**Background**

A maker of machine controls sells amplifiers for machine tools, presses and transfer lines. It needs a 2 kW AC servo motor to sell with them under its own name, made under contract. Machine builders will bolt it to feed drives that already have a standard mounting, so it must fit without rework.

**Goals**

- 9.5 N m continuous at 2,000 r/min, 28.6 N m peak, 3,000 r/min at most.
- Absolute position to 22 bits a turn. Turns are still counted while the supply is off, from the amplifier's 3.6 V battery.
- 20,000 hours of bearing life at rated speed and full radial load.
- The position sensor can be exchanged on the machine without drawing the rotor.
- Factory cost of at most 260 euros at 20,000 motors a year.

**Constraints**

- Mounting: 176 mm square flange; pilot 114.3 mm (+0/-0.025), 3 mm high; four M12 screws on a 200 mm circle, tightened from behind the flange.
- Shaft end: plain, 35 mm (+0.010/0), 79 mm long from the flange face, 75 mm usable, for clamping hubs.
- Shaft load: 2,058 N radial at the middle of the shaft end; 980 N axial.
- Room: at most 155 mm behind the flange face, and 160 mm from the shaft axis to the motor's outermost point on the connector side, without the cable plugs.
- Mass: at most 12.5 kg.
- Supply: 200 V class three-phase amplifier, 9.6 A continuous and 29 A peak.
- Cables: the existing size 22-22 four-pole power plug and ten-pole encoder plug, both on one side.
- Surroundings: 0 to 40 °C, coolant splash and chips. IP65, except at the shaft passage, which must hold back splashed oil.
- Winding within class F (155 °C) at continuous load, with the flange on a metal machine plate.

**Design reasoning**

**1. The shaft load chooses the bearings**

The radial load acts 39.5 mm in front of the flange. With bearing centres 76.1 mm apart and the load 62.6 mm beyond the front one, the front bearing carries 2,058 × 138.7/76.1 = 3,750 N and the rear one 1,690 N.

- The front bearing is a double-row angular contact ball bearing, 3208 (40 x 80 x 30.2), and locates the shaft. The wave spring's 150 N counts as 0.78 × 150 = 117 N more, so its basic life is (47.5/3.87)³ = 1,850 million turns, or about 15,400 h at 2,000 r/min. That is short of the target, but a single-row 6208, 12.2 mm narrower, would reach only (32.5/3.72)³ = 667 million turns, or 5,500 h.
- A 90 mm bearing would last longer, but the screws that hold it would move out to a circle of about 100 mm. Their 14 mm counterbores would then reach 57 mm radius, and the pilot ends at 57.15 mm. So the outside stays at 80 mm. The 3208 is sealed and greased for life.
- The rear bearing is a 6305 (25 x 62 x 17) with (23.4/1.69)³ = 2,650 million turns, or 22,000 h. It slides in a steel sleeve against a wave spring, so the shaft can grow with heat.

An 8 mm steel keeper behind the front bearing nips its outer ring, and stays 0.3 mm clear of the bracket. Four M5 screws pull it up from the pilot face. A 980 N push inward puts 245 N on each screw, against a clamp of about 2.5 N m/(0.2 × 5 mm) = 2,500 N.

The C45 shaft is not critical. Bending stress is highest in the middle of the front bearing's 40 mm seat: 2,058 N × 62.6 mm gives 20.5 MPa nominal. The 37.5 mm snap-ring groove sees 19 MPa, or 76 MPa with a notch factor of 4, against a fatigue limit of about 250 MPa.

**2. Short and wide, with a coil on each tooth**

The flange allows a 160 mm stator, so the torque comes from diameter. With a 110 mm bore and a 40 mm stack, 9.5 N m needs a shear of 9.5/(2π × 0.055² × 0.04) = 12.5 kPa at the bore, and the peak 38 kPa.

- A one-piece core with overlapping coils is the usual alternative. Its end turns would add an estimated 12 mm at each end. In front there is room for that round the bearing's boss, but the rear end alone makes 162.7 mm behind the flange against 155 allowed.
- Twelve separate tooth segments, each wound before the ring is closed, keep the ends short. They also let a machine lay the wire in order, which serves the cost.

The rotor has eight poles. Twelve slots and eight poles cog 24 times a turn, every 15 degrees, so the magnets stand in two rows offset by half of that, 7.5 degrees. Each magnet pulls outward with 0.0227 kg × 0.0515 m × 314² = 115 N at 3,000 r/min. Glue and a 0.3 mm glass-fibre band hold them. The running gap is a little over 0.6 mm.

**3. Turns to suit the amplifier**

At 2,000 r/min, 9.5 N m from 9.6 A means 9.5 × 209/(3 × 9.6) = 69 V induced in each phase. At 3,000 r/min that becomes 180 V between lines, and the winding's own drop comes on top. Whether a 200 V amplifier can drive that must be worked out. Four coils of 36 turns in series give the 69 V.

The wire is 1.5 mm copper, so the continuous current density is 9.6/1.77 = 5.4 A/mm². A ring-shaped circuit board on the rear end caps joins all 24 coil ends, which replaces hand wiring.

**4. An extruded frame between two cast brackets**

- A one-piece cast housing would need draft. At 1.5 degrees over 87.7 mm, 2.3 mm of radius would have to be turned away. An extrusion has none, and brings its screw ports with it.
- Grey iron would be stiffer, but the 2.7 kg of aluminium in frame and brackets would become 7.2 kg, and the motor about 16 kg.
- Machined plate brackets would suit small numbers. At 20,000 a year, more than half of each front blank would become chips, so both brackets are die cast in A380 and turned only where they fit.

The frame's corners are hollowed to a 14 mm radius round the M12 holes, which leaves room for washer and spanner. Round each hole the ear is solid to 23 mm diameter, and farther toward the corner, so an M12 washer bears on 280 mm²: 40 kN of clamp gives 143 MPa.

The frame's bore is 0.2 mm smaller than the stator. Heated to 160 °C it grows by 0.5 mm and drops over. At 100 °C aluminium has outgrown steel by 0.15 mm, so 0.05 mm of grip remains before tolerances, and a pin keys the ring as well: the peak's 28.6 N m/0.08 m = 358 N shears it at only 28 MPa.

Each bracket is centred on a 167 mm spigot by one 3.1 mm land and held by four M8 screws.

**5. A position sensor with its own bearings**

A code disc on the motor shaft would save parts. But 0.01 mm of radial movement in the main bearing, read at 11 mm radius, is 0.0009 rad, or about 600 steps of a 22-bit turn. The disc would also have to be centred again on the machine after every exchange.

The encoder therefore has its own base, spindle and two 688 bearings, preloaded against each other. An Oldham coupling drives it. Spring fingers in the coupling's PPSU slider take out the backlash. A small magnet in the spindle's end turns in front of the board, where magnetic latches, not drawn in the program, are to count turns from the battery.

**6. Keeping coolant out, and getting the wires in**

- O-rings seal both frame joints and both encoder joints, and flat gaskets seal the connectors.
- The keeper screws pass into the motor, so they have bonded seals. The connector block's screws end in blind holes.
- A 40 x 60 x 8 lip seal lies flush in the pilot with its spring side outward.
- The power receptacle stands on a cast block on the frame. Three phase leads and two earth wires lie coiled in the block, long enough for the receptacle to be held clear while it is soldered.

**7. How the pieces are made**

- Front bracket, rear bracket, encoder base, connector block: A380, die cast. They need draft, even walls and 0.6 mm of stock on turned faces.
- Frame: 6063-T6, extruded, sawn, turned, milled and tapped.
- Laminations: M400-50A, stamped from 0.5 mm strip with bonding varnish.
- Keeper and balance rings: S355, stamped, then turned at their fits.
- Bearing sleeve: S355, turned from tube.
- Shaft: C45, turned, milled, seal land hardened, seats ground between centres.
- Encoder spindle: stainless 303, turned, milled and ground.
- Coupling hubs: sintered steel.
- Tooth insulators PPS-GF40, slider PPSU, encoder cover PBT-GF30, caps LDPE: injection moulded.
- Grommet: moulded silicone. Block gasket: die-cut NBR.
- Coils: enamelled copper wire, wound on the teeth. Link board and encoder board: FR4, four layers.
- Bought: bearings, seals, magnets, band, receptacles, code disc, slot paper, screws.

**8. Order of assembly and service**

1. Bond, insulate and wind twelve segments. Close and weld the ring, solder on the link board, varnish.
2. Shrink the frame over the stator, skim its spigots true, fit the pin and grommet.
3. Build and balance the rotor. Slip on the keeper, then fit the bearings, snap ring and coupling hub.
4. Fit the front bracket and tighten the keeper. Only then magnetise the rotor.
5. Lower the rotor on a guide, bolt both ends, press in the oil seal.
6. Fit the connector block and solder the power receptacle.
7. Engage the encoder, screw it down, plug in its lead, fit the cover. Store the commutation offset and test.

For service, two screws free the encoder cover, and two others free the encoder.

**9. Check against the brief**

- Torque and speed: to be tested. Estimates are 10.2 N m at 9.6 A and 29.8 N m at 29 A, before end leakage and friction, so the margin is thin. Both must be worked out before release; if they eat it up, the stack must use the 4.3 mm of length left.
- Radial load: the shaft meets it, with 76 MPa at its groove against about 250 MPa.
- Bearing life: rear met, 22,000 h. Front missed on basic life, 15,400 h. Clean grease behind its seals must bring 1.3 times that, where a 6208 would need 3.6 times its basic life; that factor must be worked out from the grease's viscosity and cleanliness, then tested, and the price of the 3208 worked out. If it falls short, the keeper must be held otherwise and be 2 mm thinner, to admit a 90 mm bearing: a 3308 is 6.3 mm wider, and only 4.3 mm of length is left.
- Axial load: met. The snap-ring groove's shoulder sees 980 N/150 mm² = 6.5 MPa, and C45 yields at about 300 MPa.
- Mounting and shaft end: met, as given, with 79 − 3 − 1 = 75 mm usable. The pilot's 114.3 mm fit is only 1.9 mm long, because its edge is stepped and chamfered below the 3 mm face. The buyer must say whether that is enough; if not, the step must go.
- Room: met, 150.7 of 155 mm behind the flange, and 142 of 160 mm to the side with the shipping cap on.
- Mass: met by estimate, about 11.6 of 12.5 kg; a motor must be weighed to confirm it.
- 22 bits and turn count: to be tested. The 22-bit disc and the magnet are there, but the program draws the board without its sensors.
- Amplifier and plugs: voltage and current are to be tested with the torque. The power plug is met. The encoder receptacle has ten pins but no type yet; it must be matched to the buyer's plug.
- Winding temperature: to be tested; the estimate is 120 °C on a 40 °C plate. No sensor sits in the winding, so the amplifier must limit overload by current, which the buyer has yet to confirm.
- IP65: to be tested. The shaft passage has only its lip seal, to be tested with splashed oil.
- Encoder exchange: met, but the commutation offset must be stored again.
- Cost: not costed; quotes must be set against the 260 euros. The die castings, extruded frame, wound segments and link board serve it.
- The slider's fingers may relax when warm, which would bring backlash back. This needs an endurance test.

design.py (build123d, millimetres) builds the pieces and their assembly, and ends with product, the parts list, where each made piece names the folder of its shop programs. Part 1 of 3:

FILE: design.py
"""AC servo motor: 176 mm flange, 2 kW, 9.5 N m at 2000 r/min, with a 22-bit absolute encoder."""

from math import atan2, cos, degrees, hypot, radians, sin, tan

from build123d import *


# Outside
LENGTH = 150.7  # flange face to the back of the encoder
FLANGE, FLANGE_CORNERS_D, FLANGE_T, EAR_T = 176, 230, 18, 16
PILOT_D, PILOT_H, PILOT_FACE_D, PILOT_STEP = 114.3, 3, 108, 0.6  # machine-tool servo flange, pilot +0/-0.025
MOUNT_CIRCLE, MOUNT_D = 200, 13.5  # for M12
FRAME_L, CROWN, HOLLOW_AT, HOLLOW_R, EDGE_R = 87.7, 2, 56.5, 14, 1.5
GROOVES_AT, GROOVE_W, GROOVE_FLOOR = (27, 35), 4, 84
REAR_T = 9.5
BOLT_CIRCLE, BOLT_ANGLE, BOLT_L, BOLT_THREAD = 183, 60, 25, 20  # M8
POCKET_W, POCKET_DEPTH, POCKET_FLARE = 17, 9, 2
KEEPER_CIRCLE, COUNTERBORE_D, COUNTERBORE_DEPTH = 90, 14, 6.5  # M5
SHAFT_D, SHAFT_L, SHAFT_CHAMFER = 35, 79, 1.5
FRONT_CENTRE, REAR_CENTRE = (8, 3, 8), (4, 1.6, 4)  # 60 degree centre holes: mouth, pilot, depth of the pilot
SEAL, SEAL_GRIP = (40, 60, 8), 0.25  # DIN 3760: bore, outside, width, and the rubber rim's oversize
POWER_Z = 71  # axis of the power receptacle
BLOCK_W, BLOCK_H, BLOCK_BELOW, BLOCK_R = 46, 27.5, 23, 3
BLOCK_ABOVE, BLOCK_KNEE = (36.5, 34, 31), 16.5  # reach toward the flange at foot, knee and top, in one curve; height of the knee
CAP_L, CAP_TOP, CAP_WALL, CAP_RIM, CAP_STRETCH = 15, 1.5, 1.25, 1.7, 0.011  # the stretch is a share of the barrel's diameter

# Receptacles: flange, its thickness, holes apart, barrel, barrel length, back, back length
POWER = dict(flange=41.3, t=3.2, holes=31.75, barrel=34.9, length=19.8, back=31.7, behind=8)  # MS3102E22-22P, 1-3/8-18 UNEF
SIGNAL = dict(flange=25.4, t=2.5, holes=18.3, barrel=19, length=13, back=15, behind=4)  # ten pins, size 10 flange
POWER_PINS = [(6, 6), (6, -6), (-6, -6), (-6, 6)]  # A to D, clockwise from the key: U, V, W and earth
SIGNAL_PINS = [(x, y) for y, row in ((-3, (-3, 0, 3)), (0, (-4.5, -1.5, 1.5, 4.5)), (3, (-3, 0, 3))) for x in row]
GASKET_T, GASKET_FITTED = 1, 0.85  # under both receptacles
BLOCK_GASKET_T, STOP_H = 2, 1.6

# Castings
STOCK, DRAFT, CORE_DRAFT, WALL, RIB, CAST_R = 0.6, 1.5, 3, 4.5, 3, 1
JOINT_LAND, POCKET_BOSS_D, KEEPER_BOSS_D, ENCODER_BOSS_D = 2.5, 24, 10.5, 8
EAR_BOSS_D, EAR_GROOVE = 23, (2.7, 7.5, 280)  # the groove's width, depth and angle
EAR_CORES, EAR_CORE_DEPTH = ((82, 60, 5.5), (60, 82, 5.5), (32, 82.5, 4.5)), 12  # place and diameter
BLOCK_WALL, BLOCK_CEILING, COLUMN_D, COLUMN_CORE, STOP_D, GASKET_LAND = 2.5, 24.5, 10.4, 4.6, 6.6, 3
BOND_AT, BOND_BOSS, BOND_THREAD, BOND_TURN = (24, 15), 9, 7.5, 30  # the block's earth screw, and the slant of its terminal

# Frame joints and bearings
REGISTER_D, REGISTER_DEPTH, REGISTER_FLOOR, SPIGOT_L, SPIGOT_EDGE, FIT = 167, 6, 5, 5.7, 0.3, 0.01
FRAME_BORE, SEAT_X = 157, 87.3
WINDOW, WINDOW_R, WINDOW_Z, EARTH_Z, POWER_THREAD, POWER_RUN_OUT = (16, 10), 4, 57.5, 98, 6.2, 0.8
GROMMET_WALL, GROMMET_GRIP, GROMMET_BARB = 1.2, 9.3, 0.6
STATOR_PIN, PIN_Z, PIN_GRIP, NOTCH = (4, 8), 76, 0.03, (4.1, 2)  # ISO 2338, and its notch in a segment's back
GLANDS = {2: (2.65, 1.55), 1.5: (2, 1.15)}  # O-ring cord: groove width and depth
GLAND_LAND, ROOT_LAND, LEAD_IN = 1.5, 0.3, 0.5  # from a spigot's root to its groove, on the encoder base and on the frame; chamfers
FRONT_BEARING, REAR_BEARING, ENCODER_BEARING = (40, 80, 30.2), (25, 62, 17), (8, 16, 5)  # 3208, 6305, 688
FRONT_SEAT, FRONT_BOSS_D, LIP_D, RELIEF_D, RELIEF_H, NIP = 8, 88, 56, 73, 1.5, 0.3
KEEPER_D, KEEPER_BORE, KEEPER_T, KEEPER_RECESS, KEEPER_PLAY = 104, 71, 8, 2.5, 0.2
KEEPER_PIN, KEEPER_PIN_IN, KEEPER_PIN_AT, PIN_BOSS_D = (4, 12), 7, (45, 36), 8  # ISO 2338, its depth, radius and angle
RING_GROOVE_D, RING_GROOVE_W, RING_T = 37.5, 1.85, 1.75  # DIN 471 for 40 mm
REAR_BOSS_D, REAR_SEAT, SPRING_H, REAR_FLOOR, REAR_RIBS_D = 75, 4, 2, 4, 136
SLEEVE_D, SLEEVE_GRIP = 67, 0.09  # the rear bearing's steel sleeve, tight in the casting up to 110 C

# Stator
SEGMENTS, SHEET, LAYERS, STACK_Z = 12, 0.5, 80, 63.5
STATOR_D, STATOR_BORE, BOND = 160, 110, 0.04
SHRINK = 0.2  # the frame's bore is so much under the core; at 100 C it has outgrown the steel by 0.15
TOOTH_W, TOOTH_FROM, TOOTH_TO, SHOE_ANGLE, SHOE_T, SHOE_BACK = 15, 56.2, 71.2, 12.5, 1.2, 20
TONGUE_AT, TONGUE_R, WELD_RELIEF = 77.2, 1.2, 0.3
LINER, LINER_OVER, LINER_SLIT = 0.25, 2.5, 0.1  # slot paper: thickness, creepage beyond the stack, gap at its flap's edge
PLATE_WALL, CHEEK_T, CHEEK_W, CHEEKS_H, CHEEK_R, CHEEK_DRAFT = 1.7, 1.6, 35, (11.5, 14.5), 6, 0.6
WEDGE_FROM, WEDGE_L, WEDGE_GAP, WEDGE_PLAY = 11.7, 19.5, 0.3, 0.05
PEG_AT, PEG_POST_D, PEG_D, PEG_H = 73, 3.2, 2, 2.5
CONDUCTOR, WIRE, WIRE_PITCH, COIL_R = 1.5, 1.58, 1.6, 1.6  # bare, over its grade 2 enamel, pitch, and inside radius
COIL_LAYERS = ((16, 0), (1, 14), (13, 0), (1, 12), (11, 0), (1, 3))  # first and last run, in half pitches from the yoke: 36 turns, 44% of the slot in copper
LINKS_BORE, LINKS_D, LINKS_T, LINK_HOLE, PEG_HOLE, TIP_L = 108, 155, 1.6, 1.9, 2.4, 1  # the board that links the coils
FIRST_COILS, LEAD_PAD = (11, 10, 9), (74.5, 6)  # the teeth at which U, V and W begin; radius and angle of a lead's pad there

# Rotor
POLES, SKEW, CORE_D, CORE_SEAT_D, COLLAR_D, REAR_SHOULDER_D = 8, 7.5, 98, 42, 48, 33
MAGNET_T, MAGNET_EDGE, MAGNET_ANGLE, BAND_T, CORE_RIB = 5, 2, 42.6, 0.3, (1.8, 1)
KEY_W, KEY_DEPTH = 5, 2.5
BALANCE_D, BALANCE_T, BALANCE_CIRCLE, BALANCE_HOLES, BALANCE_HOLE, RING_CHAMFER = 82, 2, 68, 12, 5, 0.3
BEARING_GRIP, SMALL_GRIP, SMALL_BOND, RING_GRIP, HUB_BOND, LAND_UNDER = 0.01, 0.005, 0.02, 0.08, 0.08, 0.04  # on the diameter
UNDERCUT = (1.3, 0.3)  # grinding reliefs

# Coupling and encoder
STUB_D, STUB_FLAT = ENCODER_BEARING[0] + SMALL_GRIP, 3.5  # both hubs' seats, and their flats' distance from the axis
HUB_D, HUB_T, HUB_BOSS, LUG_W, LUG_FROM, LUG_H = 26, 3, (11.5, 1), 5, 6, 4
LUG_LEAD_IN, PUNCH_LAND, BORE_LEAD_IN = 0.6, 0.2, 0.3  # the blind coupling finds its way from 4 degrees off
SLIDER_D, SLIDER_T, SLIDER_BORE, SLIDER_WALL, SLIDER_FLOAT, SLIDER_PLAY = 28, 4, 6, 1.4, 0.5, 0.04
FINGER_T, FINGER_GAP, FINGER_SLIT, FINGER_PAD, FINGER_PRELOAD = 1.3, 0.3, 1.2, (11.6, 2.4, 2.2), 0.2  # the slider's springs
PAD, PAD_CORNERS_D, PAD_H, PAD_RELIEF = 80, 103, 1, (70, 0.5)
ENCODER_CIRCLE, ENCODER_THREAD, ENCODER_PILOT_D, ENCODER_SPIGOT_L = 91, 9, 42, 6  # M4
BASE_T, ROOM_D, BASE_HUB_D, BASE_LIP, COVER_SEAT_D, BASE_RIM_D = 5, 33, 24, (13.5, 1.5), 72, 63
POST_CIRCLE, POST_ANGLES, POST_D, POST_THREAD = 50, (60, 180, 300), 7, 7.5  # M3
SPINDLE_NECK, SPINDLE_FLANGE, DISC, COUNT_MAGNET = (10.5, 2.2), (22, 2), (11.6, 26, 1), (6, 2)
BOARD_D, BOARD_FLAT, BOARD_T, SENSOR_GAP, TRACK_R = 60, 24, 1.6, 2.8, 11
SOCKET, PLUG, PLUG_IN, PLUG_PITCH = (4.05, 10.75, 4.25), (5.7, 8.75, 3), 3.2, 1.25  # JST GH, six ways
COVER_WALL, COVER_FLANGE_T, COVER_R, COVER_DRAFT, COVER_PLAY = 2.5, 3.5, 4, 1, 0.35
PRY_NOTCH, PRY_AT = (8, 3.5, 1.5), 21  # for a screwdriver's blade: width, reach and depth
SIGNAL_Z, SIGNAL_SEAT, SIGNAL_BOSS, SIGNAL_HOLE, SIGNAL_PILOT = 15, 46, 26.5, 19, (2.3, 9)

# Screws: head diameter, head height, key or recess; then clearance hole, tap drill and pitch
CAP_SCREW = {4: (7, 4, 3), 5: (8.5, 5, 4), 8: (13, 8, 6)}  # ISO 4762
PAN_SCREW = {2.9: (5.6, 2.4, 3), 3: (5.6, 2.4, 3), 4: (8, 3.1, 4.4)}  # ISO 7045, ISO 7049
CLEARANCE = {3: 3.4, 4: 4.5, 5: 5.5, 8: 9}
TAP_DRILL = {3: 2.5, 4: 3.3, 5: 4.2, 8: 6.8}
PITCH = {3: 0.5, 4: 0.7, 5: 0.8, 8: 1.25}

# Washers: bore, outside, fitted thickness; all are plain rings, without split, teeth or lip
LOCK_WASHER = {3: (3.1, 5.6, 1), 8: (8.1, 12.7, 2)}  # DIN 7980
WASHER = {3: (3.2, 7, 0.5), 4: (4.3, 9, 0.8)}  # ISO 7089
STAR_WASHER, BONDED_SEAL, SHIM = (4.3, 8, 0.7), (5.7, 10, 1), (8.1, 10, 0.2)
TERMINAL_D, TERMINAL_T, TERMINAL_L, TERMINAL_AXIS = 8, 0.8, 12, 2.2  # R1.25-4

# Heights above the floor
FRAME_TOP = LENGTH - FLANGE_T
FRAME_Z = FRAME_TOP - FRAME_L
STACK = LAYERS * SHEET
STACK_TOP = STACK_Z + STACK
FRONT_BEARING_Z = LENGTH - FRONT_SEAT - FRONT_BEARING[2]
REAR_BEARING_Z = FRAME_Z - REAR_SEAT + SPRING_H
LINKS_TOP = STACK_Z - CHEEKS_H[1]
PAD_Z = FRAME_Z - REAR_T - PAD_H
HUB_L = HUB_T + HUB_BOSS[1]
SLIDER_Z = REAR_BEARING_Z - HUB_L - SLIDER_FLOAT - SLIDER_T
SPINDLE_HUB_Z = SLIDER_Z - SLIDER_FLOAT - HUB_L
SPINDLE_Z = SPINDLE_HUB_Z - 2 * ENCODER_BEARING[2] - SHIM[2]
DISC_Z = SPINDLE_Z - SPINDLE_NECK[1] - SPINDLE_FLANGE[1] - DISC[2]
BOARD_TOP = DISC_Z - SENSOR_GAP
COVER_Z = PAD_Z - BASE_T
PLUG_Z = BOARD_TOP + SOCKET[2] / 2

# Distances from the shaft on the connector side
BLOCK_X = SEAT_X + STOP_H
POWER_X = BLOCK_X + BLOCK_H + GASKET_FITTED
SIGNAL_X = SIGNAL_SEAT + GASKET_FITTED
SOCKET_X = BOARD_FLAT - 0.6

UP = (Align.CENTER, Align.CENTER, Align.MIN)
DOWN = (Align.CENTER, Align.CENTER, Align.MAX)


def polar(r, angle):
    return r * cos(radians(angle)), r * sin(radians(angle))


def circle_of(d, count, start):
    return [polar(d / 2, start + k * 360 / count) for k in range(count)]


def square_of(side):
    return [(x * side / 2, y * side / 2) for x, y in ((1, 1), (-1, 1), (-1, -1), (1, -1))]


def lean(depth, angle=DRAFT):
    return depth * tan(radians(angle))


BOLTS = circle_of(BOLT_CIRCLE, 4, BOLT_ANGLE)
SPARE_HOLES = circle_of(BOLT_CIRCLE, 4, 90 - BOLT_ANGLE)
MOUNT_HOLES = circle_of(MOUNT_CIRCLE, 4, 45)
KEEPER_SCREWS = circle_of(KEEPER_CIRCLE, 4, 45)
ENCODER_SCREWS = circle_of(ENCODER_CIRCLE, 4, 45)
BASE_SCREWS, COVER_SCREWS = ENCODER_SCREWS[::2], ENCODER_SCREWS[1::2]  # the cover comes off without loosening the base
POSTS = [polar(POST_CIRCLE / 2, a) for a in POST_ANGLES]
KEEPER_DOWEL = polar(*KEEPER_PIN_AT)


# Sketches that several pieces share

def half_section(points, rounds=None):
    """A face in the XZ plane through (radius, height) points; rounds: {index of a corner: radius}."""
    with BuildSketch(Plane.XZ) as sketch:
        with BuildLine():
            Polyline(*points, close=True)
        make_face()
        for k, r in (rounds or {}).items():
            fillet(sketch.vertices().sort_by_distance((*points[k], 0))[0], r)
    return sketch.sketch


def clipped_square(side, corners_d, z, r=2):
    with BuildSketch(Plane.XY.offset(z)) as sketch:
        Rectangle(side, side)
        Circle(corners_d / 2, mode=Mode.INTERSECT)
        fillet(sketch.vertices(), r)
    return sketch.sketch


def hollowed_square(z, crown, edge_r):
    """The frame's outline: four sides, crowned or flat, and four corners hollowed for the mounting bolts."""
    half = FLANGE / 2
    with BuildSketch(Plane.XY.offset(z)) as sketch:
        with BuildLine():
            for k in range(4):
                a, top, b, inner, c = [Vector(p).rotate(Axis.Z, 90 * k) for p in (
                    (half - crown, -HOLLOW_AT), (half, 0), (half - crown, HOLLOW_AT), (HOLLOW_AT, HOLLOW_AT), (HOLLOW_AT, half - crown))]
                ThreePointArc(a, top, b) if crown else Line(a, b)
                FilletPolyline(b, inner, c, radius=HOLLOW_R)
        make_face()
        if edge_r:
            fillet([v for v in sketch.vertices() if max(abs(v.X), abs(v.Y)) > half - crown - 1], edge_r)
    return sketch.sketch


def ribs(z, count, start, r0, r1):
    with BuildSketch(Plane.XY.offset(z)) as sketch:
        with PolarLocations((r0 + r1) / 2, count, start):
            Rectangle(r1 - r0, RIB + 0.5)
    return sketch.sketch


def spigot(d, z, length, cord, play=FIT, land=GLAND_LAND, edge=LEAD_IN):
    """The outline of a spigot with its O-ring groove, from its root at z to its chamfered end; length has the sign of its way."""
    r, way, (width, depth) = (d - play) / 2, 1 if length > 0 else -1, GLANDS[cord]
    a, b = z + way * land, z + way * (land + width)
    return [(r, z), (r, a), (d / 2 - depth, a), (d / 2 - depth, b), (r, b), (r, z + length - way * edge), (r - edge, z + length)]


def register(z, way):
    """The bore in a bracket that takes the frame's spigot, from its mouth at z."""
    r, deep = REGISTER_D / 2, z + way * REGISTER_DEPTH
    return [(r + LEAD_IN, z), (r, z + way * 1.5 * LEAD_IN), (r, deep), (r - REGISTER_FLOOR, deep)]


def gland_middle(cord, land=GLAND_LAND):
    return land + GLANDS[cord][0] / 2


def tapped_hole(d, thread, run_out):
    """Half section of a blind tapped hole that goes down from z = 0, with its drilled run-out and point."""
    r, deep = TAP_DRILL[d] / 2, thread + run_out
    return half_section([(0, 0), (d / 2, 0), (d / 2, -thread), (r, -thread), (r, -deep), (0, -deep - r / tan(radians(59)))])


def blind_thread(d, thread, run_out=None):
    with BuildPart() as hole:
        revolve(tapped_hole(d, thread, run_out or 2 * PITCH[d]), Axis.Z)
    return hole.part


# Front bracket: origin in the flange face

FRONT_BOSS_END = -(FRONT_SEAT + FRONT_BEARING[2] - KEEPER_RECESS - NIP)  # short of the keeper, so that this nips the outer ring
SEAL_FLOOR = PILOT_H - SEAL[2]
FRONT_PILOT = [(PILOT_FACE_D / 2 - PILOT_STEP, PILOT_H), (PILOT_FACE_D / 2, PILOT_H - PILOT_STEP), (PILOT_D / 2 - LEAD_IN, PILOT_H - PILOT_STEP),
               (PILOT_D / 2, PILOT_H - PILOT_STEP - LEAD_IN), (PILOT_D / 2, 0)]
FRONT_REGISTER = register(-FLANGE_T, 1)
SEAL_BORE = [(SEAL[1] / 2 + LEAD_IN, PILOT_H), (SEAL[1] / 2, PILOT_H - LEAD_IN), (SEAL[1] / 2, SEAL_FLOOR), (LIP_D / 2, SEAL_FLOOR)]
FRONT_BORE = [(FRONT_BEARING[1] / 2 + LEAD_IN, FRONT_BOSS_END), (FRONT_BEARING[1] / 2, FRONT_BOSS_END + LEAD_IN), (FRONT_BEARING[1] / 2, -FRONT_SEAT),
              (RELIEF_D / 2 - 1, -FRONT_SEAT), (RELIEF_D / 2 - 1, RELIEF_H - FRONT_SEAT), (LIP_D / 2, RELIEF_H - FRONT_SEAT)]


def corner_pockets():
    """They core the corners that have no frame bolt. The frame's end face shuts them."""
    mouth = Plane.XY.offset(-FLANGE_T - STOCK)
    with BuildPart() as pockets:
        with BuildSketch(mouth) as sketch:
            with PolarLocations(0, 4):
                Rectangle(FLANGE / 2 - CROWN - JOINT_LAND, HOLLOW_AT - JOINT_LAND, align=(Align.MIN, Align.MIN))
            Circle(REGISTER_D / 2 + JOINT_LAND, mode=Mode.SUBTRACT)
            fillet(sketch.vertices(), 2 * CAST_R)
        extrude(amount=FLANGE_T + STOCK - WALL)
    return [pocket.draft(pocket.faces().filter_by(Plane.XY, reverse=True), mouth, CORE_DRAFT) for pocket in pockets.solids()]


def ear_groove():
    """It cores an ear round the boss that bears the M12 washer: 280 mm2, or 143 MPa under 40 kN."""
    width, deep, angle = EAR_GROOVE
    with BuildLine() as middle:
        CenterArc(MOUNT_HOLES[0], (EAR_BOSS_D + width) / 2, 225 - angle / 2, angle)
    with BuildPart() as groove:
        with BuildSketch(Plane.XY.offset(-EAR_T)):
            SlotArc(middle.edge(), width)
        extrude(amount=deep, taper=CORE_DRAFT)
    return groove.part


def front_cores():
    """What the die forms from behind: the ribbed hollow, the bearing's seat, pockets in the corners and the screws' holes."""
    end, back, lip, web = FRONT_BOSS_END - STOCK, -FLANGE_T - STOCK, RELIEF_H - FRONT_SEAT - STOCK, PILOT_H - WALL
    rim, seat, boss, slope = REGISTER_D / 2 - STOCK, FRONT_BEARING[1] / 2 - STOCK, FRONT_BOSS_D / 2, lean(web - end, 2)
    with BuildPart() as cores:
        revolve(half_section([(boss, end), (boss + slope, web), (PILOT_D / 2 - WALL, web), (PILOT_D / 2 - WALL + PILOT_H / 2, -WALL), (rim - lean(-back - WALL, 2), -WALL), (rim, back), (rim, end)],
                             dict.fromkeys((1, 2, 3, 4), CAST_R)), Axis.Z)
        extrude(ribs(0, 8, 22.5, seat + 2, rim + 2), REGISTER_DEPTH - FLANGE_T + 1, taper=2, mode=Mode.SUBTRACT)
        with Locations(*KEEPER_SCREWS):
            Cone(KEEPER_BOSS_D / 2, KEEPER_BOSS_D / 2 + slope, -end, align=DOWN, mode=Mode.SUBTRACT)
            Cone(COUNTERBORE_D / 2 + 2, COUNTERBORE_D / 2 + 2.5, COUNTERBORE_DEPTH, align=DOWN, mode=Mode.SUBTRACT)
        with Locations(KEEPER_DOWEL):
            Cone(PIN_BOSS_D / 2, PIN_BOSS_D / 2 + slope, -end, align=DOWN, mode=Mode.SUBTRACT)
        with Locations(*BOLTS):  # a full wall behind the pocket of each bolt's head
            Cone(POCKET_BOSS_D / 2, POCKET_BOSS_D / 2 + slope, FLANGE_T - REGISTER_DEPTH + STOCK, align=DOWN, mode=Mode.SUBTRACT)
        groove = SEAL[1] / 2 + RIB
        revolve(half_section([(0, end), (seat, end), (seat - slope, -FRONT_SEAT - STOCK), (RELIEF_D / 2, -FRONT_SEAT - STOCK), (RELIEF_D / 2 - 0.4, web), (groove + 0.3, web),
                              (groove, lip), (0, lip)], dict.fromkeys((4, 5), CAST_R)), Axis.Z)
        add(corner_pockets())
        with PolarLocations(0, 4):
            add(ear_groove())
            for x, y, d in EAR_CORES:
                with Locations((x, y, -EAR_T if x > HOLLOW_AT else back)):
                    Cone(d / 2, d / 2 - lean(EAR_CORE_DEPTH, CORE_DRAFT), EAR_CORE_DEPTH, align=UP)
        for places, d, z0, z1 in ((BOLTS, CLEARANCE[8], back, -POCKET_DEPTH), (KEEPER_SCREWS, CLEARANCE[5], end, end + 20)):  # the rest of the keeper screws' long holes is drilled
            with Locations(*[(x, y, z0) for x, y in places]):
                Cone(d / 2 - 0.2, d / 2 - 0.2 - lean(z1 - z0, 2), z1 - z0, align=UP)
    return cores.part


def bolt_pocket():
    """For a frame bolt's head; it is open to the edge, and blends into its floor."""
    (x, y), r, edge = BOLTS[0], POCKET_W / 2 - lean(POCKET_DEPTH, CORE_DRAFT), FLANGE / 2 - 2 * POCKET_FLARE
    with BuildPart() as pocket:
        with BuildSketch(Plane.XY.offset(1)) as outline:
            with BuildLine():
                ThreePointArc((x - r, y), (x, y - r), (x + r, y))
                Polyline((x + r, y), (x + r, edge), (x + r + 2 * POCKET_FLARE, edge + 4 * POCKET_FLARE), (x - r - 2 * POCKET_FLARE, edge + 4 * POCKET_FLARE), (x - r, edge), (x - r, y))
            make_face()
            fillet([v for v in outline.vertices() if abs(v.Y - edge) < 0.01], 2 * POCKET_FLARE)
            offset(amount=lean(POCKET_DEPTH + 1, CORE_DRAFT), kind=Kind.INTERSECTION)
        extrude(amount=-POCKET_DEPTH - 1, taper=CORE_DRAFT)
        fillet(pocket.edges().group_by(Axis.Z)[0], CAST_R)
    return pocket.part


def front_casting():
    """As it leaves the die, with stock on every face that is turned. The die parts at the back of the ears."""
    lip = RELIEF_H - FRONT_SEAT - STOCK
    with BuildPart() as casting:
        extrude(clipped_square(FLANGE, FLANGE_CORNERS_D, -EAR_T), EAR_T + STOCK, taper=DRAFT)
        chamfer(casting.edges().group_by(Axis.Z)[-1], STOCK + LEAD_IN)
        extrude(hollowed_square(-EAR_T, 0, 0), EAR_T - FLANGE_T - STOCK, taper=DRAFT)
        Cone(PILOT_D / 2 + STOCK + lean(PILOT_H, CORE_DRAFT), PILOT_D / 2 + STOCK, PILOT_H + STOCK, align=UP)
        Cylinder(PILOT_D / 2, STOCK - FRONT_BOSS_END, align=DOWN)
        add(front_cores(), mode=Mode.SUBTRACT)
        revolve(half_section([(0, PILOT_H + STOCK), (SEAL[1] / 2 - STOCK, PILOT_H + STOCK), (SEAL[1] / 2 - STOCK - lean(SEAL[2], CORE_DRAFT), SEAL_FLOOR + STOCK),
                              (LIP_D / 2 - STOCK, SEAL_FLOOR + STOCK), (LIP_D / 2 - STOCK - 0.2, lip), (0, lip)]), Axis.Z, mode=Mode.SUBTRACT)
        with PolarLocations(0, 4):
            add(bolt_pocket(), mode=Mode.SUBTRACT)
        with Locations(*[(x, y, STOCK) for x, y in MOUNT_HOLES]):
            Cone(MOUNT_D / 2 - 0.3 - lean(EAR_T, 2.5), MOUNT_D / 2 - 0.3, EAR_T + STOCK, align=DOWN, mode=Mode.SUBTRACT)
        with Locations(*[(x, y, PILOT_H + STOCK) for x, y in KEEPER_SCREWS]):
            Cone(COUNTERBORE_D / 2 - 0.3 - lean(COUNTERBORE_DEPTH, 4), COUNTERBORE_D / 2 - 0.3, COUNTERBORE_DEPTH, align=DOWN, mode=Mode.SUBTRACT)
    return casting.part


def make_front_bracket():
    out = FLANGE_CORNERS_D / 2 + 5
    turned = [*SEAL_BORE[::-1], *FRONT_PILOT, (out, 0), (out, -FLANGE_T), *FRONT_REGISTER, (FRONT_REGISTER[-1][0], FRONT_BOSS_END), *FRONT_BORE]
    with BuildPart() as bracket:
        add(front_casting())
        revolve(half_section(turned), Axis.Z, mode=Mode.INTERSECT)
        with Locations(*MOUNT_HOLES):
            Hole(MOUNT_D / 2)
        with Locations(*BOLTS):
            Hole(CLEARANCE[8] / 2)
        with Locations(*[(x, y, PILOT_H) for x, y in KEEPER_SCREWS]):
            CounterBoreHole(CLEARANCE[5] / 2, COUNTERBORE_D / 2, COUNTERBORE_DEPTH)
        with Locations((*KEEPER_DOWEL, FRONT_BOSS_END)):
            Cylinder((KEEPER_PIN[0] - PIN_GRIP) / 2, KEEPER_PIN_IN, align=UP, mode=Mode.SUBTRACT)
    return bracket.part


KEEPER_Z, RECESS_R = FRONT_BEARING_Z + KEEPER_RECESS - KEEPER_T, (FRONT_BEARING[1] + KEEPER_PLAY) / 2
KEEPER_SEAT = [(RECESS_R + SPIGOT_EDGE, KEEPER_T), (RECESS_R, KEEPER_T - SPIGOT_EDGE), (RECESS_R, KEEPER_T - KEEPER_RECESS), (KEEPER_BORE / 2, KEEPER_T - KEEPER_RECESS)]


def make_keeper():
    """Its recess centres it on the bearing, and is deeper than it can back off toward the rotor; the bracket's dowel lines up its threads."""
    with BuildPart() as keeper:
        revolve(half_section([*KEEPER_SEAT, (KEEPER_BORE / 2, 0), (KEEPER_D / 2, 0), (KEEPER_D / 2, KEEPER_T)]), Axis.Z)
        with Locations(*KEEPER_SCREWS):
            Hole(5 / 2)  # M5
        with Locations(KEEPER_DOWEL):
            Hole(CLEARANCE[KEEPER_PIN[0]] / 2)
    return keeper.part


# Frame: origin in its rear face

# Each groove lies at its spigot's root, and leaves one unbroken land to centre the bracket
FRONT_SPIGOT, REAR_SPIGOT = [spigot(REGISTER_D, z, way * SPIGOT_L, 1.5, land=ROOT_LAND, edge=SPIGOT_EDGE) for z, way in ((FRAME_L, 1), (0, -1))]
STATOR_SEAT_R = (STATOR_D - SHRINK) / 2
STATOR_SEAT = [(STATOR_SEAT_R + LEAD_IN, FRAME_L + SPIGOT_L), (STATOR_SEAT_R, FRAME_L + SPIGOT_L - 2 * LEAD_IN), (STATOR_SEAT_R, STACK_Z - FRAME_Z)]
POWER_SCREWS = [(y, POWER_Z + z) for y, z in square_of(POWER["holes"])]


def frame_profile():
    """The extruded section, with eight screw ports at the M8 core size."""
    with BuildSketch() as profile:
        add(hollowed_square(0, CROWN, EDGE_R))
        with PolarLocations(GROOVE_FLOOR + 5, 4):
            with Locations(*[(0, side * at) for at in GROOVES_AT for side in (1, -1)]):
                RectangleRounded(10, GROOVE_W, 0.8, mode=Mode.SUBTRACT)
        Circle(FRAME_BORE / 2, mode=Mode.SUBTRACT)
        with Locations(*BOLTS, *SPARE_HOLES):
            Circle(TAP_DRILL[8] / 2, mode=Mode.SUBTRACT)
    return profile.sketch


def make_frame():
    with BuildPart() as frame:
        extrude(Pos(Z=-SPIGOT_L) * frame_profile(), FRAME_L + 2 * SPIGOT_L)
        out, inside = FLANGE_CORNERS_D / 2, FRAME_BORE / 2 - 1
        revolve(half_section([(inside, -SPIGOT_L), *REAR_SPIGOT[::-1], (out, 0), (out, FRAME_L), *FRONT_SPIGOT, *STATOR_SEAT, (inside, STATOR_SEAT[-1][1])]), Axis.Z, mode=Mode.INTERSECT)
        with Locations(*[(x, y, z) for x, y in BOLTS for z in (0, FRAME_L - BOLT_THREAD)]):
            Cylinder(8 / 2, BOLT_THREAD, align=UP, mode=Mode.SUBTRACT)
        # Seat of the connector block, with the lead window and holes for the stator's pin and the earth screw
        seat = Plane(origin=(SEAT_X, 0, -FRAME_Z), x_dir=(0, 1, 0), z_dir=(1, 0, 0))
        split(bisect_by=seat, keep=Keep.BOTTOM)
        with BuildSketch(seat):
            with Locations((0, WINDOW_Z)):
                RectangleRounded(*WINDOW, WINDOW_R)
            with Locations((0, PIN_Z)):
                Circle((STATOR_PIN[0] - PIN_GRIP) / 2)
            with Locations((0, EARTH_Z)):
                Circle(4 / 2)
        extrude(amount=-15, mode=Mode.SUBTRACT)
        with Locations(*[seat.location * Pos(y, z) for y, z in POWER_SCREWS]):  # blind, so that no water follows the screws in
            add(blind_thread(3, POWER_THREAD, POWER_RUN_OUT), mode=Mode.SUBTRACT)
    return frame.part


def window_outline(z, beyond):
    with BuildSketch(Plane.XY.offset(z)) as sketch:
        RectangleRounded(WINDOW[0] + 2 * beyond, WINDOW[1] + 2 * beyond, WINDOW_R + beyond)
    return sketch.sketch


def make_grommet():
    """It lines the lead window. Its flange stands on z = 0, and its barb springs out behind the frame's wall."""
    with BuildPart() as grommet:
        extrude(window_outline(0, GROMMET_WALL), GROMMET_WALL)
        extrude(window_outline(0, 0), -GROMMET_GRIP)
        extrude(window_outline(-GROMMET_GRIP, GROMMET_BARB), -GROMMET_WALL, taper=30)
        extrude(window_outline(GROMMET_WALL, -GROMMET_WALL), -GROMMET_GRIP - 2 * GROMMET_WALL, mode=Mode.SUBTRACT)
    return grommet.part


# Rear bracket: origin in the face that meets the frame

PAD_FACE = -REAR_T - PAD_H
REAR_REGISTER = register(0, -1)
SLEEVE_L = SPRING_H + REAR_BEARING[2]
REAR_BOSS_END = SLEEVE_L - REAR_SEAT
REAR_BORE = [(SLEEVE_D / 2 + LEAD_IN, REAR_BOSS_END), (SLEEVE_D / 2, REAR_BOSS_END - LEAD_IN), (SLEEVE_D / 2, -REAR_SEAT), (ENCODER_PILOT_D / 2, -REAR_SEAT)]
PAD_BORE = [(PAD_RELIEF[0] / 2, PAD_FACE), (PAD_RELIEF[0] / 2 - PAD_RELIEF[1], PAD_FACE + PAD_RELIEF[1]), (ENCODER_PILOT_D / 2 + LEAD_IN, PAD_FACE + PAD_RELIEF[1]),
            (ENCODER_PILOT_D / 2, PAD_FACE + PAD_RELIEF[1] + LEAD_IN)]


def rear_cores():
    """What the die forms from the frame's side: the ribbed hollow, the bearing's seat, and holes in the eight corners."""
    floor, top, rim, pad = REAR_FLOOR - REAR_T, REAR_BOSS_END + STOCK, REGISTER_D / 2 - STOCK, PAD_FACE - STOCK
    seat, hole, boss = SLEEVE_D / 2 - STOCK, ENCODER_PILOT_D / 2 - STOCK, REAR_BOSS_D / 2
    with BuildPart() as cores:
        revolve(half_section([(boss, top), (boss + lean(top - floor, 2), floor), (REAR_RIBS_D / 2 - 5, floor), (REAR_RIBS_D / 2, -REGISTER_DEPTH - 0.3),
                              (rim - lean(-floor, 5), -REGISTER_DEPTH - 0.3), (rim, STOCK), (rim, top)], {1: CAST_R, 4: 0.5}), Axis.Z)
        extrude(ribs(floor - 1, 8, 0, seat + 2, REAR_RIBS_D / 2), WALL, taper=5, mode=Mode.SUBTRACT)
        with Locations(*[(x, y, floor) for x, y in ENCODER_SCREWS]):
            Cone(ENCODER_BOSS_D / 2 + 0.4, ENCODER_BOSS_D / 2, ENCODER_THREAD, align=UP, mode=Mode.SUBTRACT)
        revolve(half_section([(0, top), (seat, top), (seat - lean(top + REAR_SEAT, 2.5), STOCK - REAR_SEAT), (hole, STOCK - REAR_SEAT), (hole - lean(REAR_T, 3.5), pad), (0, pad)]), Axis.Z)
        for places, deep in ((BOLTS, REAR_T + STOCK), (SPARE_HOLES, STOCK - floor)):
            with Locations(*[(x, y, STOCK) for x, y in places]):
                Cone(CLEARANCE[8] / 2 - 0.2 - lean(deep, CORE_DRAFT), CLEARANCE[8] / 2 - 0.2, deep, align=DOWN)
    return cores.part


def rear_casting():
    """As it leaves the die, which parts at the face toward the frame."""
    floor, pad, groove = -REAR_SEAT - REAR_FLOOR, PAD_FACE - STOCK, (ENCODER_PILOT_D / 2 + RIB, PAD_RELIEF[0] / 2 - 1)
    with BuildPart() as casting:
        extrude(hollowed_square(STOCK, CROWN, EDGE_R + 0.5), -REAR_T - STOCK, taper=DRAFT)
        fillet(casting.edges().group_by(Axis.Z)[0], CAST_R)
        extrude(clipped_square(PAD + 1, PAD_CORNERS_D + 1, -REAR_T), pad + REAR_T, taper=10)  # encoder pad
        Cylinder(PAD_CORNERS_D / 2, REAR_BOSS_END + STOCK, align=UP)
        add(rear_cores(), mode=Mode.SUBTRACT)
        revolve(half_section([(groove[0], pad), (groove[0] + 0.4, floor), (groove[1] - 0.4, floor), (groove[1], pad)], dict.fromkeys((1, 2), CAST_R)),
                Axis.Z, mode=Mode.SUBTRACT)  # under the bearing boss
    return casting.part


def make_rear_bracket():
    out = FLANGE_CORNERS_D / 2
    turned = [*PAD_BORE[::-1], (out, PAD_FACE), (out, 0), *REAR_REGISTER, (REAR_REGISTER[-1][0], REAR_BOSS_END), *REAR_BORE]
    with BuildPart() as bracket:
        add(rear_casting())
        revolve(half_section(turned), Axis.Z, mode=Mode.INTERSECT)
        with Locations(*BOLTS):
            Hole(CLEARANCE[8] / 2)
        with Locations(*[Pos(x, y, PAD_FACE) * Rot(X=180) for x, y in ENCODER_SCREWS]):
            add(blind_thread(4, ENCODER_THREAD), mode=Mode.SUBTRACT)
    return bracket.part


SLEEVE_OUTSIDE = [(SLEEVE_D / 2 - LEAD_IN, 0), ((SLEEVE_D + SLEEVE_GRIP) / 2, LEAD_IN), ((SLEEVE_D + SLEEVE_GRIP) / 2, SLEEVE_L - LEAD_IN), (SLEEVE_D / 2 - LEAD_IN, SLEEVE_L)]
SLEEVE_BORE = [(REAR_BEARING[1] / 2 + LEAD_IN, 0), (REAR_BEARING[1] / 2, LEAD_IN), (REAR_BEARING[1] / 2, SLEEVE_L - LEAD_IN), (REAR_BEARING[1] / 2 + LEAD_IN, SLEEVE_L)]


def make_sleeve():
    """The floating bearing slides in steel, which neither frets nor outgrows it. Both ends are alike."""
    with BuildPart() as sleeve:
        revolve(half_section([*SLEEVE_OUTSIDE, *SLEEVE_BORE[::-1]]), Axis.Z)
    return sleeve.part


# Stator: origins on the motor's axis, the tooth along +x

def make_stator_lamination():
    half, outer, bore = 180 / SEGMENTS, STATOR_D / 2, STATOR_BORE / 2
    shoe, side = polar(bore, SHOE_ANGLE), [polar(bore + SHOE_T, SHOE_ANGLE), (TOOTH_FROM, SHOE_BACK / 2), (TOOTH_FROM, TOOTH_W / 2),
                                            (TOOTH_TO, TOOTH_W / 2), (TOOTH_TO, lean(TOOTH_TO, half)), polar(outer, half)]
    with BuildPart() as lamination:
        with BuildSketch():
            with BuildLine():
                Polyline(shoe, *side)
                Polyline(*[(x, -y) for x, y in (shoe, *side)])
                ThreePointArc(shoe, (bore, 0), (shoe[0], -shoe[1]))
                ThreePointArc(polar(outer, half), (outer, 0), polar(outer, -half))
            make_face()
            with Locations(polar(outer, half), polar(outer, -half)):  # the seam's weld lies below the fit
                Circle(WELD_RELIEF, mode=Mode.SUBTRACT)
            with Locations(polar(TONGUE_AT, half)):
                Circle(TONGUE_R)
            with Locations(polar(TONGUE_AT, -half)):
                Circle(TONGUE_R + BOND, mode=Mode.SUBTRACT)
            with Locations((STATOR_D / 2, 0)):
                RectangleRounded(2 * NOTCH[1], NOTCH[0], 0.3, mode=Mode.SUBTRACT)
        extrude(amount=SHEET)
    return lamination.part


END_PLATE, COIL_LEAD = LINER_OVER + COIL_R, CHEEKS_H[1] + LINKS_T + TIP_L


def slot_middle(x, short=0.0):
    """The point at x that stays so far short of the middle of the slot."""
    return x, lean(x, 180 / SEGMENTS) - short / cos(radians(180 / SEGMENTS))


def plate_hollow():
    """It cores the insulator's end plate to an even wall."""
    with BuildPart() as hollow:
        with BuildSketch():
            with Locations(((TOOTH_FROM + TOOTH_TO) / 2, 0)):
                RectangleRounded(TOOTH_TO - TOOTH_FROM - PLATE_WALL, TOOTH_W - 2 * PLATE_WALL, 1)
        extrude(amount=END_PLATE - PLATE_WALL, taper=2)
    return hollow.part


def cheek_outlines():
    """The insulator's two cheeks at their feet: on the shoe, out to the middle of both slots' mouths, and on the yoke."""
    bore = STATOR_BORE / 2 + 2 * WEDGE_PLAY
    tip, heel = polar(bore, 180 / SEGMENTS - degrees(WEDGE_GAP / bore)), slot_middle(TOOTH_FROM, WEDGE_GAP)
    with BuildSketch() as cheeks:
        with BuildLine():
            Polyline((tip[0], -tip[1]), (heel[0], -heel[1]), heel, tip)
            ThreePointArc(tip, (bore, 0), (tip[0], -tip[1]))
        make_face()
        with Locations((TOOTH_TO + CHEEK_T / 2, 0)):
            Rectangle(CHEEK_T, CHEEK_W)
    return cheeks.faces().sort_by(Axis.X)


def cheek(outline, height):
    with BuildPart() as wall:
        extrude(outline, height, taper=CHEEK_DRAFT)
        with BuildSketch(Plane.YZ):
            RectangleRounded(outline.bounding_box().size.Y + 1, 2 * height, CHEEK_R)
        extrude(amount=STATOR_D / 2, mode=Mode.INTERSECT)
    return wall.part


def make_insulator():
    """The cap on one end of a tooth; z = 0 lies on the stack. Two wedges hook round the shoe and shut the slots' mouths, and a peg carries the link board."""
    outlines = cheek_outlines()
    shoe = [(x, y + WEDGE_PLAY) for x, y in (polar(STATOR_BORE / 2 - 1, SHOE_ANGLE), polar(STATOR_BORE / 2 + SHOE_T + WEDGE_PLAY, SHOE_ANGLE), (TOOTH_FROM + WEDGE_PLAY, SHOE_BACK / 2))]
    with BuildPart() as insulator:
        add([cheek(outline, height) for outline, height in zip(outlines, CHEEKS_H)])
        with BuildSketch(Plane.YZ.offset(TOOTH_FROM - 0.5)) as plate:
            Rectangle(TOOTH_W, END_PLATE, align=(Align.CENTER, Align.MIN))
            fillet(plate.vertices().group_by(Axis.Y)[-1], COIL_R - LINER)
        extrude(amount=TOOTH_TO - TOOTH_FROM + 1)
        add(plate_hollow(), mode=Mode.SUBTRACT)
        with Locations((PEG_AT, 0)):
            Cone(PEG_POST_D / 2 + lean(CHEEKS_H[1], CHEEK_DRAFT), PEG_POST_D / 2, CHEEKS_H[1], align=UP)
        with Locations((PEG_AT, 0, CHEEKS_H[1])):
            Cone(PEG_D / 2, PEG_D / 2 - 0.2, PEG_H, align=UP)
        with BuildSketch():
            add(outlines[0])
            Rectangle(STATOR_D, 2 * WEDGE_FROM, mode=Mode.SUBTRACT)
            with BuildLine():
                Polyline(*shoe, *[(x, -y) for x, y in shoe[::-1]], close=True)
            make_face(mode=Mode.SUBTRACT)
        extrude(amount=-WEDGE_L, taper=CHEEK_DRAFT)
    return insulator.part


def make_slot_liner():
    """Paper that lines half of a slot; after winding, its flap is folded over the coil and parts it from the next phase. z = 0 is the middle of the stack."""
    y, flap = TOOTH_W / 2, TOOTH_TO - LINER - LINER_SLIT
    outside = [slot_middle(TOOTH_TO), (TOOTH_TO, y), (TOOTH_FROM, y), slot_middle(TOOTH_FROM), slot_middle(flap)]
    inside = [slot_middle(TOOTH_TO - LINER), (TOOTH_TO - LINER, y + LINER), (TOOTH_FROM + LINER, y + LINER), slot_middle(TOOTH_FROM + LINER, LINER), slot_middle(flap, LINER)]
    with BuildPart() as liner:
        with BuildSketch():
            with BuildLine():
                Polyline(*outside, *inside[::-1], close=True)
            make_face()
        extrude(amount=STACK / 2 + LINER_OVER, both=True)
    return liner.part


def coil_runs():
    """The wire's runs along the tooth in winding order, as (half pitches from the yoke, layer). The layers step back as the slot narrows, and leave the first lead free."""
    return [(step, layer) for layer, (first, last) in enumerate(COIL_LAYERS) for step in (range(first, last + 1) if first < last else range(first, last - 1, -1))]


def coil_place(step, layer):
    """Even runs rise on the +y side of the tooth, and odd ones come down on the other."""
    x = (TOOTH_FROM + TOOTH_TO + (COIL_LAYERS[0][0] / 2 - step) * WIRE_PITCH) / 2
    return x, (-1) ** step * (TOOTH_W / 2 + LINER + WIRE / 2 + layer * WIRE_PITCH)


def coil_straights():
    """The straight lengths of the wire's centre line, along the tooth and across its ends, and the radius of each bend between them."""
    runs, over = coil_runs(), lambda layer: COIL_R + WIRE / 2 + layer * WIRE_PITCH
    straights, radii, start = [], [], -COIL_LEAD
    for run, following in zip(runs, runs[1:]):
        (x0, y0), (x1, y1), r0, r1, way = coil_place(*run), coil_place(*following), over(run[1]), over(following[1]), (-1) ** run[0]
        z = STACK / 2 + way * (STACK / 2 + LINER_OVER + r1)
        straights += [((x0, y0, start), (x0, y0, z - way * r0)), (((x0 + x1) / 2, y0 - way * r0, z), ((x0 + x1) / 2, y1 + way * r1, z))]
        radii, start = radii + [r0, r1], z - way * r1
    return straights + [((x1, y1, start), (x1, y1, -COIL_LEAD))], radii


def make_coil():
    (straights, radii), handle = coil_straights(), 4 / 3 * tan(radians(90 / 4))
    with BuildPart() as coil:
        with BuildLine() as path:
            lines = [Line(a, b) for a, b in straights]
            for a, b, r in zip(lines, lines[1:], radii):  # quarter turns, each of which carries the wire on by a quarter pitch
                Bezier(a @ 1, a @ 1 + (a % 1) * handle * r, b @ 0 - (b % 0) * handle * r, b @ 0)
        with BuildSketch(Plane(straights[0][0])):
            Circle(WIRE / 2)
        sweep(path=path.wire())
    return coil.part


# Radius and angle of a coil's two ends
START, FINISH = [(hypot(x, y), degrees(atan2(y, x))) for x, y in (coil_place(*coil_runs()[end]) for end in (0, -1))]


def on_tooth(place, k):
    return place[0], place[1] + k * 360 / SEGMENTS


def make_link_board():
    """It lies on the rear insulators. Its copper joins four coils in series for each phase, and the phases in a star."""
    with BuildPart() as board:
        with BuildSketch():
            Circle(LINKS_D / 2)
            Circle(LINKS_BORE / 2, mode=Mode.SUBTRACT)
            for place, teeth, d in ((START, range(SEGMENTS), LINK_HOLE), (FINISH, range(SEGMENTS), LINK_HOLE), (LEAD_PAD, FIRST_COILS, LINK_HOLE), ((PEG_AT, 0), range(SEGMENTS), PEG_HOLE)):
                with Locations(*[polar(*on_tooth(place, k)) for k in teeth]):
                    Circle(d / 2, mode=Mode.SUBTRACT)
        extrude(amount=LINKS_T)
    return board.part


# Rotor

def make_rotor_lamination():
    """The key stands half the skew off a rib, so that the second half stack, turned over, offsets its magnets by all of it."""
    with BuildPart() as lamination:
        with BuildSketch():
            Circle(CORE_D / 2)
            with PolarLocations(CORE_D / 2, POLES, SKEW / 2):
                RectangleRounded(2 * CORE_RIB[1], CORE_RIB[0], 0.4)
            Circle((CORE_SEAT_D + RING_GRIP + BOND) / 2, mode=Mode.SUBTRACT)
            with Locations((CORE_SEAT_D / 2, 0)):
                RectangleRounded(2 * (KEY_DEPTH - 0.3), KEY_W - 0.06, 0.5)
        extrude(amount=SHEET)
    return lamination.part


def make_magnet():
    seat, half = (CORE_D + BOND) / 2, MAGNET_ANGLE / 2
    with BuildPart() as magnet:  # crowned for a sine-shaped field
        with BuildSketch():
            with BuildLine():
                ThreePointArc(polar(seat, -half), (seat, 0), polar(seat, half))
                ThreePointArc(polar(seat + MAGNET_EDGE, -half), (seat + MAGNET_T, 0), polar(seat + MAGNET_EDGE, half))
                for a in (half, -half):
                    Line(polar(seat, a), polar(seat + MAGNET_EDGE, a))
            make_face()
        extrude(amount=STACK / 2)
    return magnet.part


def make_ring(bore, outside, height):
    with BuildPart() as ring:
        with BuildSketch():
            Circle(outside / 2)
            Circle(bore / 2, mode=Mode.SUBTRACT)
        extrude(amount=height)
    return ring.part


def make_band():
    bore = CORE_D + BOND + 2 * MAGNET_T
    return make_ring(bore, bore + 2 * BAND_T, STACK)  # the tape runs straight from crown to crown


def make_balance_ring():
    with BuildPart() as ring:  # weights go into its holes
        add(make_ring(CORE_SEAT_D, BALANCE_D, BALANCE_T))
        chamfer(ring.edges().group_by(Axis.Z)[-1].sort_by(SortBy.RADIUS)[0], RING_CHAMFER)
        with PolarLocations(BALANCE_CIRCLE / 2, BALANCE_HOLES):
            Hole(BALANCE_HOLE / 2)
    return ring.part


# Shaft: heights from the flange face
STUB_END, REAR_JOURNAL_END = REAR_BEARING_Z - HUB_L - LENGTH, REAR_BEARING_Z - LENGTH
REAR_SHOULDER = REAR_JOURNAL_END + REAR_BEARING[2]
CORE_END, COLLAR = STACK_Z - BALANCE_T - LEAD_IN - LENGTH, (STACK_TOP + BALANCE_T - LENGTH, FRONT_BEARING_Z - LENGTH)
RING_GROOVE = (-FRONT_SEAT, RING_GROOVE_W - FRONT_SEAT)
LAND_D, FRONT_JOURNAL_D, REAR_JOURNAL_D = SEAL[0] - LAND_UNDER, FRONT_BEARING[0] + BEARING_GRIP, REAR_BEARING[0] + BEARING_GRIP
CORE_JOURNAL_D, ROOT_R = CORE_SEAT_D + RING_GRIP, 1
UNDERCUTS = [(REAR_JOURNAL_D, REAR_SHOULDER - UNDERCUT[0]), (CORE_JOURNAL_D, COLLAR[0] - UNDERCUT[0]), (FRONT_JOURNAL_D, COLLAR[1])]
KEYWAY_END = STACK_TOP - LENGTH


def shaft_rear(stock=0.0):
    """From the encoder end to the collar; stock stays on the faces that are ground."""
    stub, journal, core, c = STUB_D / 2 + stock, REAR_JOURNAL_D / 2 + stock, CORE_JOURNAL_D / 2 + stock, LEAD_IN
    return [(STUB_D / 2 - c, STUB_END), (stub, STUB_END + c + stock), (stub, REAR_JOURNAL_END), (REAR_JOURNAL_D / 2 - c, REAR_JOURNAL_END),
            (journal, REAR_JOURNAL_END + c + stock), (journal, REAR_SHOULDER), (REAR_SHOULDER_D / 2, REAR_SHOULDER), (REAR_SHOULDER_D / 2, CORE_END),
            (CORE_JOURNAL_D / 2 - c, CORE_END), (core, CORE_END + c + stock), (core, COLLAR[0]), (COLLAR_D / 2, COLLAR[0])]

def shaft_front(stock=0.0):
    """From the output end to the collar."""
    end, land, journal = SHAFT_D / 2 + stock, LAND_D / 2 + stock, FRONT_JOURNAL_D / 2 + stock
    return [(SHAFT_D / 2 - SHAFT_CHAMFER, SHAFT_L), (end, SHAFT_L - SHAFT_CHAMFER - stock), (end, PILOT_H), (LAND_D / 2 - LEAD_IN, PILOT_H),
            (land, PILOT_H - 2 * (LEAD_IN + stock)), (land, RING_GROOVE[1]), (journal, RING_GROOVE[0]), (journal, COLLAR[1]), (COLLAR_D / 2, COLLAR[1])]


def hub_flat(z):
    """What is milled off a stub, from z up, to drive a coupling hub."""
    with BuildPart() as cut:
        with Locations((STUB_FLAT, 0, z)):
            Box(2, STUB_D, HUB_L, align=(Align.MIN, Align.CENTER, Align.MIN))
    return cut.part


def make_shaft():
    outline = [(0, STUB_END), *shaft_rear(), *shaft_front()[::-1], (0, SHAFT_L)]
    with BuildPart() as shaft:
        revolve(half_section(outline, {outline.index((SHAFT_D / 2, PILOT_H)): ROOT_R}), Axis.Z)
        grooves = [(RING_GROOVE_D, *RING_GROOVE), *[(d - 2 * UNDERCUT[1], z, z + UNDERCUT[0]) for d, z in UNDERCUTS]]
        for d, z0, z1 in grooves:
            revolve(half_section([(d / 2, z0), (d / 2 + 2, z0), (d / 2 + 2, z1), (d / 2, z1)]), Axis.Z, mode=Mode.SUBTRACT)
        for z, way, (mouth, pilot, deep) in ((SHAFT_L, -1, FRONT_CENTRE), (STUB_END, 1, REAR_CENTRE)):
            centre = [(0, 0), (mouth / 2, 0), (pilot / 2, lean((mouth - pilot) / 2, 60)), (pilot / 2, deep), (0, deep + lean(pilot / 2, 31))]
            revolve(half_section([(r, z + way * depth) for r, depth in centre]), Axis.Z, mode=Mode.SUBTRACT)
        with BuildSketch(Plane.YZ.offset(CORE_SEAT_D / 2 - KEY_DEPTH)):  # keyway for the laminations
            SlotCenterPoint((0, (CORE_END + KEYWAY_END) / 2), (0, KEYWAY_END), KEY_W)
        extrude(amount=3 * KEY_DEPTH, mode=Mode.SUBTRACT)
        add(hub_flat(STUB_END), mode=Mode.SUBTRACT)
    return shaft.part


def hub_bore(beyond=0.0):
    with BuildSketch() as bore:
        Circle((STUB_D + HUB_BOND) / 2 + beyond)
        split(bisect_by=Plane.YZ.offset(STUB_FLAT + HUB_BOND / 2 + beyond), keep=Keep.BOTTOM)
    return bore.sketch


def make_hub():
    """Half of the Oldham coupling; its boss stands on z = 0 and its lugs point up."""
    with BuildPart() as hub:
        Cylinder(HUB_BOSS[0] / 2, HUB_BOSS[1], align=UP)
        with BuildSketch(Plane.XY.offset(HUB_BOSS[1])):
            Circle(HUB_D / 2)
        extrude(amount=HUB_T)
        with BuildSketch(Plane.XY.offset(HUB_L)):
            Circle(HUB_D / 2)
            Rectangle(HUB_D + 2, LUG_W, mode=Mode.INTERSECT)
            Rectangle(2 * LUG_FROM, HUB_D, mode=Mode.SUBTRACT)
        extrude(amount=LUG_H)
        with BuildSketch(Plane.YZ):  # the lugs' lead-in, which ends in a land for the punch's edge
            with BuildLine():
                top, flank = HUB_L + LUG_H, LUG_W / 2 - PUNCH_LAND
                Polyline((LUG_W, top - LUG_LEAD_IN), (flank, top - LUG_LEAD_IN), (flank - LUG_LEAD_IN, top), (LUG_W, top), close=True)
            make_face()
            mirror(about=Plane.YZ)
        extrude(amount=HUB_D, both=True, mode=Mode.SUBTRACT)
        extrude(hub_bore(), HUB_L, mode=Mode.SUBTRACT)
        extrude(hub_bore(PUNCH_LAND + BORE_LEAD_IN), BORE_LEAD_IN, taper=45, mode=Mode.SUBTRACT)
    return hub.part


SLIDER_TURN = 135  # puts the slider's rigid lobe along +x


def make_slider():
    """Beside each notch a spring finger presses the lug against the rigid flank, so that the coupling has no backlash."""
    flank, back, middle = (LUG_W + SLIDER_PLAY) / 2, LUG_W / 2 + FINGER_GAP + FINGER_T, LUG_FROM - SLIDER_FLOAT + SLIDER_D / 2
    notches, plane = [(turn, way) for turn in (0, -90) for way in (1, -1)], Plane.XY.rotated((0, 0, SLIDER_TURN))
    with BuildPart(plane) as slider:
        with BuildSketch(plane):
            Circle(SLIDER_D / 2)
            Circle(SLIDER_BORE / 2, mode=Mode.SUBTRACT)
            for turn, way in notches:
                with Locations(Rot(Z=turn) * Pos(way * middle, (back - FINGER_T - flank) / 2)):
                    RectangleRounded(SLIDER_D, back - FINGER_T + flank, 0.5, mode=Mode.SUBTRACT)
                with Locations(Rot(Z=turn) * Pos(way * middle, back + FINGER_SLIT / 2)):
                    RectangleRounded(SLIDER_D, FINGER_SLIT, 0.5, mode=Mode.SUBTRACT)
            with Locations((back + SLIDER_D / 2, back + SLIDER_D / 2)):
                RectangleRounded(SLIDER_D, SLIDER_D, 0.5, mode=Mode.SUBTRACT)
        extrude(amount=SLIDER_T)
        with BuildSketch(plane) as lobes:  # cored to an even wall
            near, far = flank + SLIDER_WALL, back + FINGER_SLIT + SLIDER_WALL
            with Locations((-near, -near)):
                Rectangle(SLIDER_D, SLIDER_D, align=(Align.MAX, Align.MAX))
            with Locations((-near, far)):
                Rectangle(SLIDER_D, SLIDER_D, align=(Align.MAX, Align.MIN))
            with Locations((far, -near)):
                Rectangle(SLIDER_D, SLIDER_D, align=(Align.MIN, Align.MAX))
            Circle(SLIDER_D / 2 - SLIDER_WALL, mode=Mode.INTERSECT)
            fillet(lobes.vertices(), 0.6)
        extrude(amount=SLIDER_T, mode=Mode.SUBTRACT)
        (at, length, height), face, crest = FINGER_PAD, LUG_W / 2 + FINGER_GAP, LUG_W / 2 - FINGER_PRELOAD
        ramp = (SLIDER_T - height) / 2
        for turn, way in notches:
            across = Plane.YZ.rotated((0, 0, SLIDER_TURN + turn))
            with BuildSketch(across.offset(way * at)):  # the finger's flat pad, with a ramp to each face
                with BuildLine():
                    Polyline((face, 0), (crest, ramp), (crest, SLIDER_T - ramp), (face, SLIDER_T), close=True)
                make_face()
            extrude(amount=length / 2, both=True)
            with BuildSketch(across.offset(way * LUG_FROM)):  # lead-ins of the rigid flank
                with Locations((-flank, 0), (-flank, SLIDER_T)):
                    RegularPolygon(LUG_LEAD_IN, 4)
            extrude(amount=way * SLIDER_D / 2, mode=Mode.SUBTRACT)
    return slider.part


# Encoder base: origin in the face that lies on the rear bracket

BASE_SEAT, BASE_ROOM, POST_END = SPINDLE_Z - PAD_Z, SPINDLE_HUB_Z - PAD_Z, BOARD_TOP - PAD_Z
BASE_HUB_END = BASE_SEAT - BASE_LIP[1]
BASE_PILOT = spigot(ENCODER_PILOT_D, 0, ENCODER_SPIGOT_L + 0.5, 1.5)
BASE_SPIGOT = spigot(COVER_SEAT_D, -BASE_T, -ENCODER_SPIGOT_L, 2, COVER_PLAY)
BASE_BORE_R = (ENCODER_BEARING[1] + SMALL_BOND) / 2
BASE_BORE = [(BASE_BORE_R + LEAD_IN, BASE_ROOM), (BASE_BORE_R, BASE_ROOM - LEAD_IN), (BASE_BORE_R, BASE_SEAT), (BASE_LIP[0] / 2, BASE_SEAT)]
